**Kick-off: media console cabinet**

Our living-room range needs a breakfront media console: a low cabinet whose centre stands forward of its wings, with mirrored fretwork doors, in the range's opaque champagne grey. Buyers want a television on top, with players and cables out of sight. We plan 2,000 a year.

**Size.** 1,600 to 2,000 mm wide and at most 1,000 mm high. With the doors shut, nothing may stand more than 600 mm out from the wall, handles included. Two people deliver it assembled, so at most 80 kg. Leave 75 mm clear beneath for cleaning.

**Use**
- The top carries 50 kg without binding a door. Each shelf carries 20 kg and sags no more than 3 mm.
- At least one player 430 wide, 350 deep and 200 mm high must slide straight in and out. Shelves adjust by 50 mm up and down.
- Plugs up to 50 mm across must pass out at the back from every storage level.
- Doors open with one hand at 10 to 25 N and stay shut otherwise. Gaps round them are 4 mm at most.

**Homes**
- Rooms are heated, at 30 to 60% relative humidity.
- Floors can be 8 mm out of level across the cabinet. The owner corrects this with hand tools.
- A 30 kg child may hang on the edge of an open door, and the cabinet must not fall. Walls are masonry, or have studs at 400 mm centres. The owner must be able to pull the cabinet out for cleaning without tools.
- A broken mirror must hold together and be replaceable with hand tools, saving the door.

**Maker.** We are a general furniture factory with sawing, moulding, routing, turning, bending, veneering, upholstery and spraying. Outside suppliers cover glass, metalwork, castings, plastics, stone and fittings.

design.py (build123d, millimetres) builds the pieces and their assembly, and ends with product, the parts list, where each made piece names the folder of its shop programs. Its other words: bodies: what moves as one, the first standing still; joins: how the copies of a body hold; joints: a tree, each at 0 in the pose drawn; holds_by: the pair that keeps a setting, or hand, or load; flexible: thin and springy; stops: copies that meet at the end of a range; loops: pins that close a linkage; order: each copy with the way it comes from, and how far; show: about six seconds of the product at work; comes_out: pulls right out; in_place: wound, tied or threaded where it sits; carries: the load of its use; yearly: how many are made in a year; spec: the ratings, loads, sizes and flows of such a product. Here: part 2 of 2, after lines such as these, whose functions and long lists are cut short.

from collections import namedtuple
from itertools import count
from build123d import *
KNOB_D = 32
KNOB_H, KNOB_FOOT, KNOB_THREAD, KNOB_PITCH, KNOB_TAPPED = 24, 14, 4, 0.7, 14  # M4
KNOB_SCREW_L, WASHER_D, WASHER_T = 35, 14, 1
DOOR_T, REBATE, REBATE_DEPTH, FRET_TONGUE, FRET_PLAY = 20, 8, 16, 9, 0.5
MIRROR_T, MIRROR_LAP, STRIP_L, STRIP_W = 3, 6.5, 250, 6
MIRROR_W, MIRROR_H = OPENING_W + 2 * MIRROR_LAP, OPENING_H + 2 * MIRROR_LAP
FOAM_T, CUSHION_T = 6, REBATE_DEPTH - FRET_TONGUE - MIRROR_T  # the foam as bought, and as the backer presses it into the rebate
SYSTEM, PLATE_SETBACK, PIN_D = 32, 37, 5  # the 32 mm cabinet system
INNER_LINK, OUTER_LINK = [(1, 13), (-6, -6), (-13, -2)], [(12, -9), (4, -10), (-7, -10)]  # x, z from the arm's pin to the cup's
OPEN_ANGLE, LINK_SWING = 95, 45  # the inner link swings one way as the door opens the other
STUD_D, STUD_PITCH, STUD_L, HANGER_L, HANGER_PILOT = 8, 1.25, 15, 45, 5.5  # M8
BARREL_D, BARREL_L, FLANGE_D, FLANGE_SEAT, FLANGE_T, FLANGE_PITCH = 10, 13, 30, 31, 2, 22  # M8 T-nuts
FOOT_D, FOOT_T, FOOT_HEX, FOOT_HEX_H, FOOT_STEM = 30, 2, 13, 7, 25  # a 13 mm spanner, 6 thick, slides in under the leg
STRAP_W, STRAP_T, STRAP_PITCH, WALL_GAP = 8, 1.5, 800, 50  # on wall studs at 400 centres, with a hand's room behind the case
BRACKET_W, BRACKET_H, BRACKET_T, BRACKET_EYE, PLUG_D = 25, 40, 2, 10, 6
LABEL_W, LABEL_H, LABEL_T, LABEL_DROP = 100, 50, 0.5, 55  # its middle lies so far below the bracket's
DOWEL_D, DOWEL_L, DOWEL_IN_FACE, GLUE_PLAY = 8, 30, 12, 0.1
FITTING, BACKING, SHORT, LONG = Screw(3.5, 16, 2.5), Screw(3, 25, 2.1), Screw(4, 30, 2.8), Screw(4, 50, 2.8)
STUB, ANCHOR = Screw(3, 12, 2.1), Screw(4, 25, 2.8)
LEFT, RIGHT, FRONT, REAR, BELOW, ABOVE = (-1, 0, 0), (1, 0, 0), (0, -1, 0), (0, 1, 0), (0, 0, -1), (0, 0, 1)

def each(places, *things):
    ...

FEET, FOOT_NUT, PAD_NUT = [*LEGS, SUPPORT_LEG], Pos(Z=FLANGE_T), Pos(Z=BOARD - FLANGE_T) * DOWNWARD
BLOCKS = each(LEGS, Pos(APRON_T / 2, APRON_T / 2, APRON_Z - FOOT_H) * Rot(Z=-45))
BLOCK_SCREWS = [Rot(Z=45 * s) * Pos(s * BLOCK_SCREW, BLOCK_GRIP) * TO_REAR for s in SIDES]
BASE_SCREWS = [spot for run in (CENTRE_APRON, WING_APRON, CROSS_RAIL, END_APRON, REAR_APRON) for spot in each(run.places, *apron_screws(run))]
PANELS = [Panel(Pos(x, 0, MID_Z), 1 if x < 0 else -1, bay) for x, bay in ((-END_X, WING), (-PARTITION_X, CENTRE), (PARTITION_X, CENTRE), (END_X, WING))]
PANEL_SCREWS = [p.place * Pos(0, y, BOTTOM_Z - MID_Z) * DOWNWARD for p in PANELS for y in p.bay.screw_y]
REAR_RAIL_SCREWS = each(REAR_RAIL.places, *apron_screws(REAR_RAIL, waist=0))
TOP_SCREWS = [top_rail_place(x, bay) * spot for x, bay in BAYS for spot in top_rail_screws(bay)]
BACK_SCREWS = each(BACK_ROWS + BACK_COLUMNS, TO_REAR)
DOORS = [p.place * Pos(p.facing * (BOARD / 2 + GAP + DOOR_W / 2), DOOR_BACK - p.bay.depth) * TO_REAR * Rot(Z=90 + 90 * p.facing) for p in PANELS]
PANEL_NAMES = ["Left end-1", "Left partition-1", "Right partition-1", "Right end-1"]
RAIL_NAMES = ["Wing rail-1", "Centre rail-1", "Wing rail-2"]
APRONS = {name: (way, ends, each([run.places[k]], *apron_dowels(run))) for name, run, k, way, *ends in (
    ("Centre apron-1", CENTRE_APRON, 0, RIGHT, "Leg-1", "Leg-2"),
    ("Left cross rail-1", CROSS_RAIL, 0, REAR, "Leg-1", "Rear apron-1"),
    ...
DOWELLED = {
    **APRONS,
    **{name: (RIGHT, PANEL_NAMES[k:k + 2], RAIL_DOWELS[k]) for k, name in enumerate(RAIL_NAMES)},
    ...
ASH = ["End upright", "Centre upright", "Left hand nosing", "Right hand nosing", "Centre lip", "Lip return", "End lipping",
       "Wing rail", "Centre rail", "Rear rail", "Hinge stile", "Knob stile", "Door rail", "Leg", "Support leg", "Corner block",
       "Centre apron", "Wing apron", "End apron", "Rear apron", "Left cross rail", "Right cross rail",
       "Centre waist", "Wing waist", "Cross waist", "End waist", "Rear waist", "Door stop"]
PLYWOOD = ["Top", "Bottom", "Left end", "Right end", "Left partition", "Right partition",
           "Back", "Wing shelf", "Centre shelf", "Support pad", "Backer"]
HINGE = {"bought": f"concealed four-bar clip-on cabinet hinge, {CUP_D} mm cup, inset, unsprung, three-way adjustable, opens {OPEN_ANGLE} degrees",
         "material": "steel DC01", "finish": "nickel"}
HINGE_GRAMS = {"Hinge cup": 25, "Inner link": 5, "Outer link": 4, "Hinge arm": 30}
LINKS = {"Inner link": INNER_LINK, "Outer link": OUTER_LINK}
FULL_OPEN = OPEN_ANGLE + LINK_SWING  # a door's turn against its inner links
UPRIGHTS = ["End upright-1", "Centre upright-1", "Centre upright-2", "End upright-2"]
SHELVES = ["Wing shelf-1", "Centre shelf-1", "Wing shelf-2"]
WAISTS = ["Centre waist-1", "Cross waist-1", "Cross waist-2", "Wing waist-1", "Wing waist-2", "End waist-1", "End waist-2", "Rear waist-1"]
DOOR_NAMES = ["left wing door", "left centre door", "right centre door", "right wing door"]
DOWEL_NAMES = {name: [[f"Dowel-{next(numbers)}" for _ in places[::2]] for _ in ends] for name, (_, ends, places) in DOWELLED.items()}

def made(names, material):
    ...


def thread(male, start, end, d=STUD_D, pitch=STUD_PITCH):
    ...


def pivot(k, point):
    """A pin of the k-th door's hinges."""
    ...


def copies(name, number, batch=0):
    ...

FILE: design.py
def glued():
    """Each copy that is glued, with the copies that it is glued to."""
    for name, (_, ends, _) in DOWELLED.items():
        yield name, ends
        for end, pegs in zip(ends, DOWEL_NAMES[name]):
            yield from ((name, pegs), (end, pegs))
    for (name, (_, ends, _)), strip in zip(APRONS.items(), WAISTS):
        yield name, [strip, *(end.replace("Leg", "Corner block") for end in ends if end.startswith("Leg"))]
    for k, (panel, upright) in enumerate(zip(PANEL_NAMES, UPRIGHTS)):
        yield panel, [upright, *copies("Biscuit", 3, k)]
        yield upright, copies("Biscuit", 3, k)
    for k, board in enumerate(("Top-1", "Bottom-1")):
        yield board, [f"Left hand nosing-{k + 1}", f"Right hand nosing-{k + 1}", f"Centre lip-{k + 1}"]
        yield board, copies("Lip return", 2, k) + copies("End lipping", 2, k)
    yield "Top-1", [*RAIL_NAMES, "Rear rail-1"]  # top and rails bend as one, and stay clear of the doors
    yield "Back-1", copies("Strap label", 2)  # by their own adhesive
    for n, panel in enumerate(PANELS, 1):
        rails = copies("Door rail", 2, n - 1)
        yield f"Fretwork-{n}", [*rails, f"Hinge stile-{n}", f"Knob stile-{n}"]
        yield f"Setting strip-{n}", [rails[panel.facing > 0]]  # strips and cushions hold by their own adhesive
        yield f"Mirror cushion-{n}", [f"Mirror-{n}", f"Backer-{n}"]  # the backer brings the mirror out with it


def put(way, *names, travel=60):
    return {"put": names, "from": way, "travel": travel}

def dowel_on(*members):
    """Dowels into what is there, the member onto them, and dowels into its free end."""
    return [put(DOWELLED[name][0], *names) for name in members for names in (DOWEL_NAMES[name][0], [name], DOWEL_NAMES[name][1])]


def door_steps(k):
    n, rails = k + 1, copies("Door rail", 2, k)
    return [{"put": [f"Hinge stile-{n}"]}, *dowel_on(*rails), put(DOWELLED[rails[0]][0], f"Knob stile-{n}"),
            put(REAR, f"Fretwork-{n}"),  # the door is sprayed now, and silicone, whose film is left off, cures behind its bars before it is glazed
            *[put(REAR, f"{name}-{n}") for name in ("Setting strip", "Mirror", "Mirror cushion", "Backer", "Strike")],
            put(REAR, *[copy for name in HINGE_GRAMS for copy in copies(name, 2, k)]), put(REAR, *copies("Door screw", 12, k)),
            put(FRONT, f"Knob-{n}"), put(REAR, f"Knob washer-{n}"), put(REAR, f"Knob screw-{n}")]


product = {
    "name": "Breakfront media console with mirrored fretwork doors",
    "yearly": 2000,
    "pieces": {
        **made(ASH, "ash"), **made(PLYWOOD, "plywood"), **made(["Fretwork"], "MDF"),
        "Knob": {"bought": f"ringed cabinet knob {KNOB_D} x {KNOB_H}, tapped M{KNOB_THREAD}, antique pewter", "material": "zinc",
                 "finish": "#46413b nickel", "threads": [thread(False, 0, KNOB_TAPPED, KNOB_THREAD, KNOB_PITCH)]},
        "Mirror": {"bought": f"silvered mirror {MIRROR_W:g} x {MIRROR_H:g} x {MIRROR_T}, ground edges, safety film",
                   "material": "glass", "finish": "chrome", "grams": 1430},

        "Mirror cushion": {"bought": f"soft foam sheet {MIRROR_W:g} x {MIRROR_H:g} x {FOAM_T}, self-adhesive on both faces, pressed to {CUSHION_T} in the door",
                           "material": "foam", "finish": "grey foam", "grams": 30},
        "Setting strip": {"bought": f"self-adhesive felt glazing strip {STRIP_L} x {STRIP_W} x {REBATE - MIRROR_LAP}", "material": "felt", "finish": "grey felt"},
        **{name: {**HINGE, "grams": grams} for name, grams in HINGE_GRAMS.items()},
        "Hinge plate": {**HINGE, "bought": f"cross mounting plate for a clip-on hinge, holes {SYSTEM} apart", "grams": 20},
        "Magnetic catch": {"bought": "magnetic cabinet catch with slotted flanges, 20 N", "grams": 25,
                           "material": "ABS", "finish": "brown plastic"},  # its magnet is ferrite and its poles are steel
        "Strike": {"bought": "steel strike plate for a magnetic catch", "material": "steel DC01", "finish": "zinc steel"},
        "Tip strap": {"bought": f"releasable nylon anti-tip ratchet tie {STRAP_W} x {STRAP_T}, 530 N",
                      "material": "PA6", "finish": "black plastic", "flexible": True},
        "Wall plug": {"bought": f"nylon wall plug {PLUG_D} x {LONG.length}", "material": "PA6", "finish": "grey plastic"},
        "Strap label": {"bought": f"printed self-adhesive warning label {LABEL_W} x {LABEL_H} x {LABEL_T}", "material": "ABS", "finish": "white plastic"},

        "Tip bracket": {"bought": f"slotted anti-tip bracket {BRACKET_H} x {BRACKET_W} x {BRACKET_T}", "material": "mild steel S235", "finish": "zinc steel"},
        "Shelf pin": {"bought": f"angled shelf support with {PIN_D} mm pin and screw hole", "material": "mild steel S235", "finish": "nickel"},
        "Tee nut": {"bought": f"screw-on T-nut M8 x {BARREL_L + FLANGE_T}, round flange {FLANGE_D}", "material": "mild steel S235", "finish": "zinc steel",
                    "threads": [thread(False, -FLANGE_T, BARREL_L)]},
        "Leveller": {"bought": f"levelling glide M8 x {FOOT_STEM} with {FOOT_HEX} mm hexagon and foot {FOOT_D}", "threads": [thread(True, 0, FOOT_STEM)],
                     "material": "mild steel S235", "finish": "zinc steel"},  # the foot has a nylon sole
        "Hanger bolt": {"bought": f"hanger bolt M8 x {HANGER_L + STUD_L}", "material": "mild steel S235", "finish": "zinc steel",
                        "threads": [thread(True, 0, STUD_L), thread(True, 0, -HANGER_L, pitch=-3.6)]},
        "Dowel": {"bought": f"fluted beech dowel {DOWEL_D} x {DOWEL_L}", "material": "beech", "finish": "beech"},
        "Biscuit": {"bought": "beech joining biscuit no. 0", "material": "beech", "finish": "beech"},
        "Knob washer": {"bought": f"serrated conical lock washer M4, {WASHER_D} x {WASHER_T}", "material": "spring steel", "finish": "zinc steel"},
        "Knob screw": {"bought": f"ISO7045 M{KNOB_THREAD}x{KNOB_SCREW_L}"},
        **{f"{use} screw": {"bought": f"WOOD {size.d}x{size.length}"} for use, size in dict(
            Door=FITTING, Plate=FITTING, Catch=FITTING, Shelf=FITTING, Back=BACKING, Stop=BACKING, Foot=BACKING, Flange=STUB,
            Strap=ANCHOR, Top=SHORT, Pad=SHORT, Block=SHORT, Case=LONG, Base=LONG, Wall=LONG).items()}},
    "bodies": {"case": [], **{door: [name for step in door_steps(k) for name in step["put"] if not name.startswith(("Hinge arm", *LINKS))]
                              for k, door in enumerate(DOOR_NAMES)},
               **{f"{link.lower()}s {k + 1}": copies(link, 2, k) for k in range(len(DOORS)) for link in LINKS},
               **{f"foot {k + 1}": [f"Leveller-{k + 1}"] for k in range(len(FEET))}},
    "joins": [
        *[[name, other, "glue"] for name, others in glued() for other in others],
        *[[arm, plate, "clamp"] for arm, plate in zip(copies("Hinge arm", 8), copies("Hinge plate", 8))],  # the hinge's own clip
        *[[strap, bracket, "tie"] for strap, bracket in zip(copies("Tip strap", 2) * 2, copies("Tip bracket", 4))]],
    "joints": [
        *[{"name": f"{link.lower()}s {k + 1}", "type": "hinge", "on": "case", "moves": f"{link.lower()}s {k + 1}", **pivot(k, points[0])}
          for k in range(len(DOORS)) for link, points in LINKS.items()],  # the links follow their door
        *[{"name": door, "type": "hinge", "on": f"inner links {k + 1}", "moves": door, **pivot(k, INNER_LINK[-1]), "range": [0, FULL_OPEN],
           "holds_by": [f"Magnetic catch-{k + 1}", f"Strike-{k + 1}"]}  # when shut; an open door swings freely on its upright pins
          for k, door in enumerate(DOOR_NAMES)],
        *[{"name": f"foot {k + 1}", "type": "screw", "on": "case", "moves": f"foot {k + 1}", "at": foot.position, "axis": BELOW,
           "pitch": STUD_PITCH, "range": [0, 360 * FOOT_STEM / STUD_PITCH], "comes_out": True}  # the first 8 turns level the case
          for k, foot in enumerate(FEET)]],
    "loops": [{"between": [f"outer links {k + 1}", door], **pivot(k, OUTER_LINK[-1])} for k, door in enumerate(DOOR_NAMES)],
    "stops": [{"joint": door, "at": angle, "between": pair} for k, door in enumerate(DOOR_NAMES) for angle, pair in (
        (0, [f"Strike-{k + 1}", f"Magnetic catch-{k + 1}"]), (FULL_OPEN, [f"Inner link-{2 * k + 1}", f"Outer link-{2 * k + 1}"]))],
    "order": [
        {"group": "rear frame", "steps": [{"put": ["Leg-5"]}, *dowel_on("Rear apron-1"), put(RIGHT, "Leg-6")]},
        {"put": ["Leg-1"]}, *dowel_on("Centre apron-1"), put(RIGHT, "Leg-2"),
        *dowel_on("Left cross rail-1", "Right cross rail-1", "Wing apron-1", "Wing apron-2"), put(LEFT, "Leg-3"), put(RIGHT, "Leg-4"),
        *dowel_on("End apron-1", "End apron-2"), put(REAR, "@rear frame"), put(ABOVE, *copies("Corner block", 6)),
        *[put(place.z_axis.direction, f"Block screw-{k + 1}") for k, place in enumerate(each(BLOCKS, *BLOCK_SCREWS))],
        *[put(ABOVE, strip) for strip in WAISTS],
        {"group": "carcase", "steps": [
            {"put": ["Left end-1"]}, *dowel_on("Wing rail-1"), put(RIGHT, "Left partition-1"),
            *dowel_on("Centre rail-1"), put(RIGHT, "Right partition-1"), *dowel_on("Wing rail-2"),
            put(RIGHT, *DOWEL_NAMES["Rear rail-1"][0]), {"put": ["Rear rail-1"], "path": [[DOWEL_L, 0, 0], [0, 60, 0]]},
            put(RIGHT, *DOWEL_NAMES["Rear rail-1"][1]), put(RIGHT, "Right end-1"),
            *[put(way, *names) for panel in PANEL_NAMES for way, names in zip((BELOW, ABOVE), DOWEL_NAMES[panel])],
            put(BELOW, "Bottom-1"), put(ABOVE, "Top-1"),
            put(BELOW, *copies("Case screw", len(PANEL_SCREWS + REAR_RAIL_SCREWS)), *copies("Top screw", len(TOP_SCREWS)), travel=100),
            put(REAR, "Back-1"), put(REAR, *copies("Back screw", len(BACK_SCREWS))),  # holds the carcase square while its glue sets
            *[put(way, f"Lip return-{n}", f"End lipping-{n}") for n, way in enumerate((LEFT, RIGHT) * 2, 1)],
            put(FRONT, *copies("Biscuit", 12)), put(FRONT, *UPRIGHTS),
            put(FRONT, *copies("Left hand nosing", 2), *copies("Right hand nosing", 2), *copies("Centre lip", 2), travel=120)]},
        put(ABOVE, "@carcase"), put(BELOW, *copies("Base screw", len(BASE_SCREWS)), travel=100),  # the case is sprayed now, before any fitting goes in
        {"group": "pad", "steps": [{"put": ["Support pad-1"]}, put(ABOVE, "Tee nut-8"), put(ABOVE, *copies("Flange screw", 2))]},
        put(BELOW, "@pad"), put(BELOW, *copies("Pad screw", 4)),
        put(BELOW, *copies("Tee nut", 6)), put(BELOW, *copies("Foot screw", 12)), put(BELOW, *copies("Leveller", 6)),
        put(BELOW, *copies("Magnetic catch", 4)), put(BELOW, *copies("Catch screw", 8)),
        put(ABOVE, *copies("Door stop", 4)), put(ABOVE, *copies("Stop screw", 8)),
        put(REAR, *copies("Strap label", 2)),
        *[put(way, *copies("Shelf pin", 2, k)) for k, way in enumerate((LEFT, RIGHT) * 3)],
        put(FRONT, *SHELVES, travel=500), put(BELOW, *copies("Shelf screw", 12)),
        *[put((p.facing, 0, 0), *names) for k, p in enumerate(PANELS) for names in (copies("Hinge plate", 2, k), copies("Plate screw", 4, k))],
        *[step for k, door in enumerate(DOOR_NAMES) for step in ({"group": door, "steps": door_steps(k)}, put(FRONT, f"@{door}", travel=250))],
        {"group": "support", "steps": [{"put": ["Support leg-1"]}, put(ABOVE, "Hanger bolt-1"),
                                       put(BELOW, "Tee nut-7"), put(BELOW, *copies("Foot screw", 2, 6)), put(BELOW, "Leveller-7")]},
        put(BELOW, "@support"),  # the owner turns it in, with the cabinet on its back
        put(REAR, *copies("Tip bracket", 2)), put(REAR, *copies("Strap screw", 4)),
        {"group": "wall", "steps": [{"put": copies("Wall plug", 4)}, put(FRONT, *copies("Tip bracket", 2, 1)), put(FRONT, *copies("Wall screw", 4))]},
        put(REAR, "@wall"),  # the cabinet is pushed up to the wall's brackets, and the straps are pulled tight from above
        {"put": copies("Tip strap", 2), "in_place": "threaded"}],
    "show": [{"move": dict.fromkeys(pair, angle), "seconds": 1.5} for angle in (FULL_OPEN, 0) for pair in (DOOR_NAMES[1:3], DOOR_NAMES[::3])],
    "carries": [{"on": ["Top-1"], "newtons": 500}, *[{"on": [name], "newtons": 200} for name in SHELVES]],
    "spec": {"size": [1777, 570, 868], "grams": 72000,  # 470 deep without the restraint
             "work": [{"drive": door, "by": "hand", "out": door, "travel": 90 + LINK_SWING} for door in DOOR_NAMES]},
}
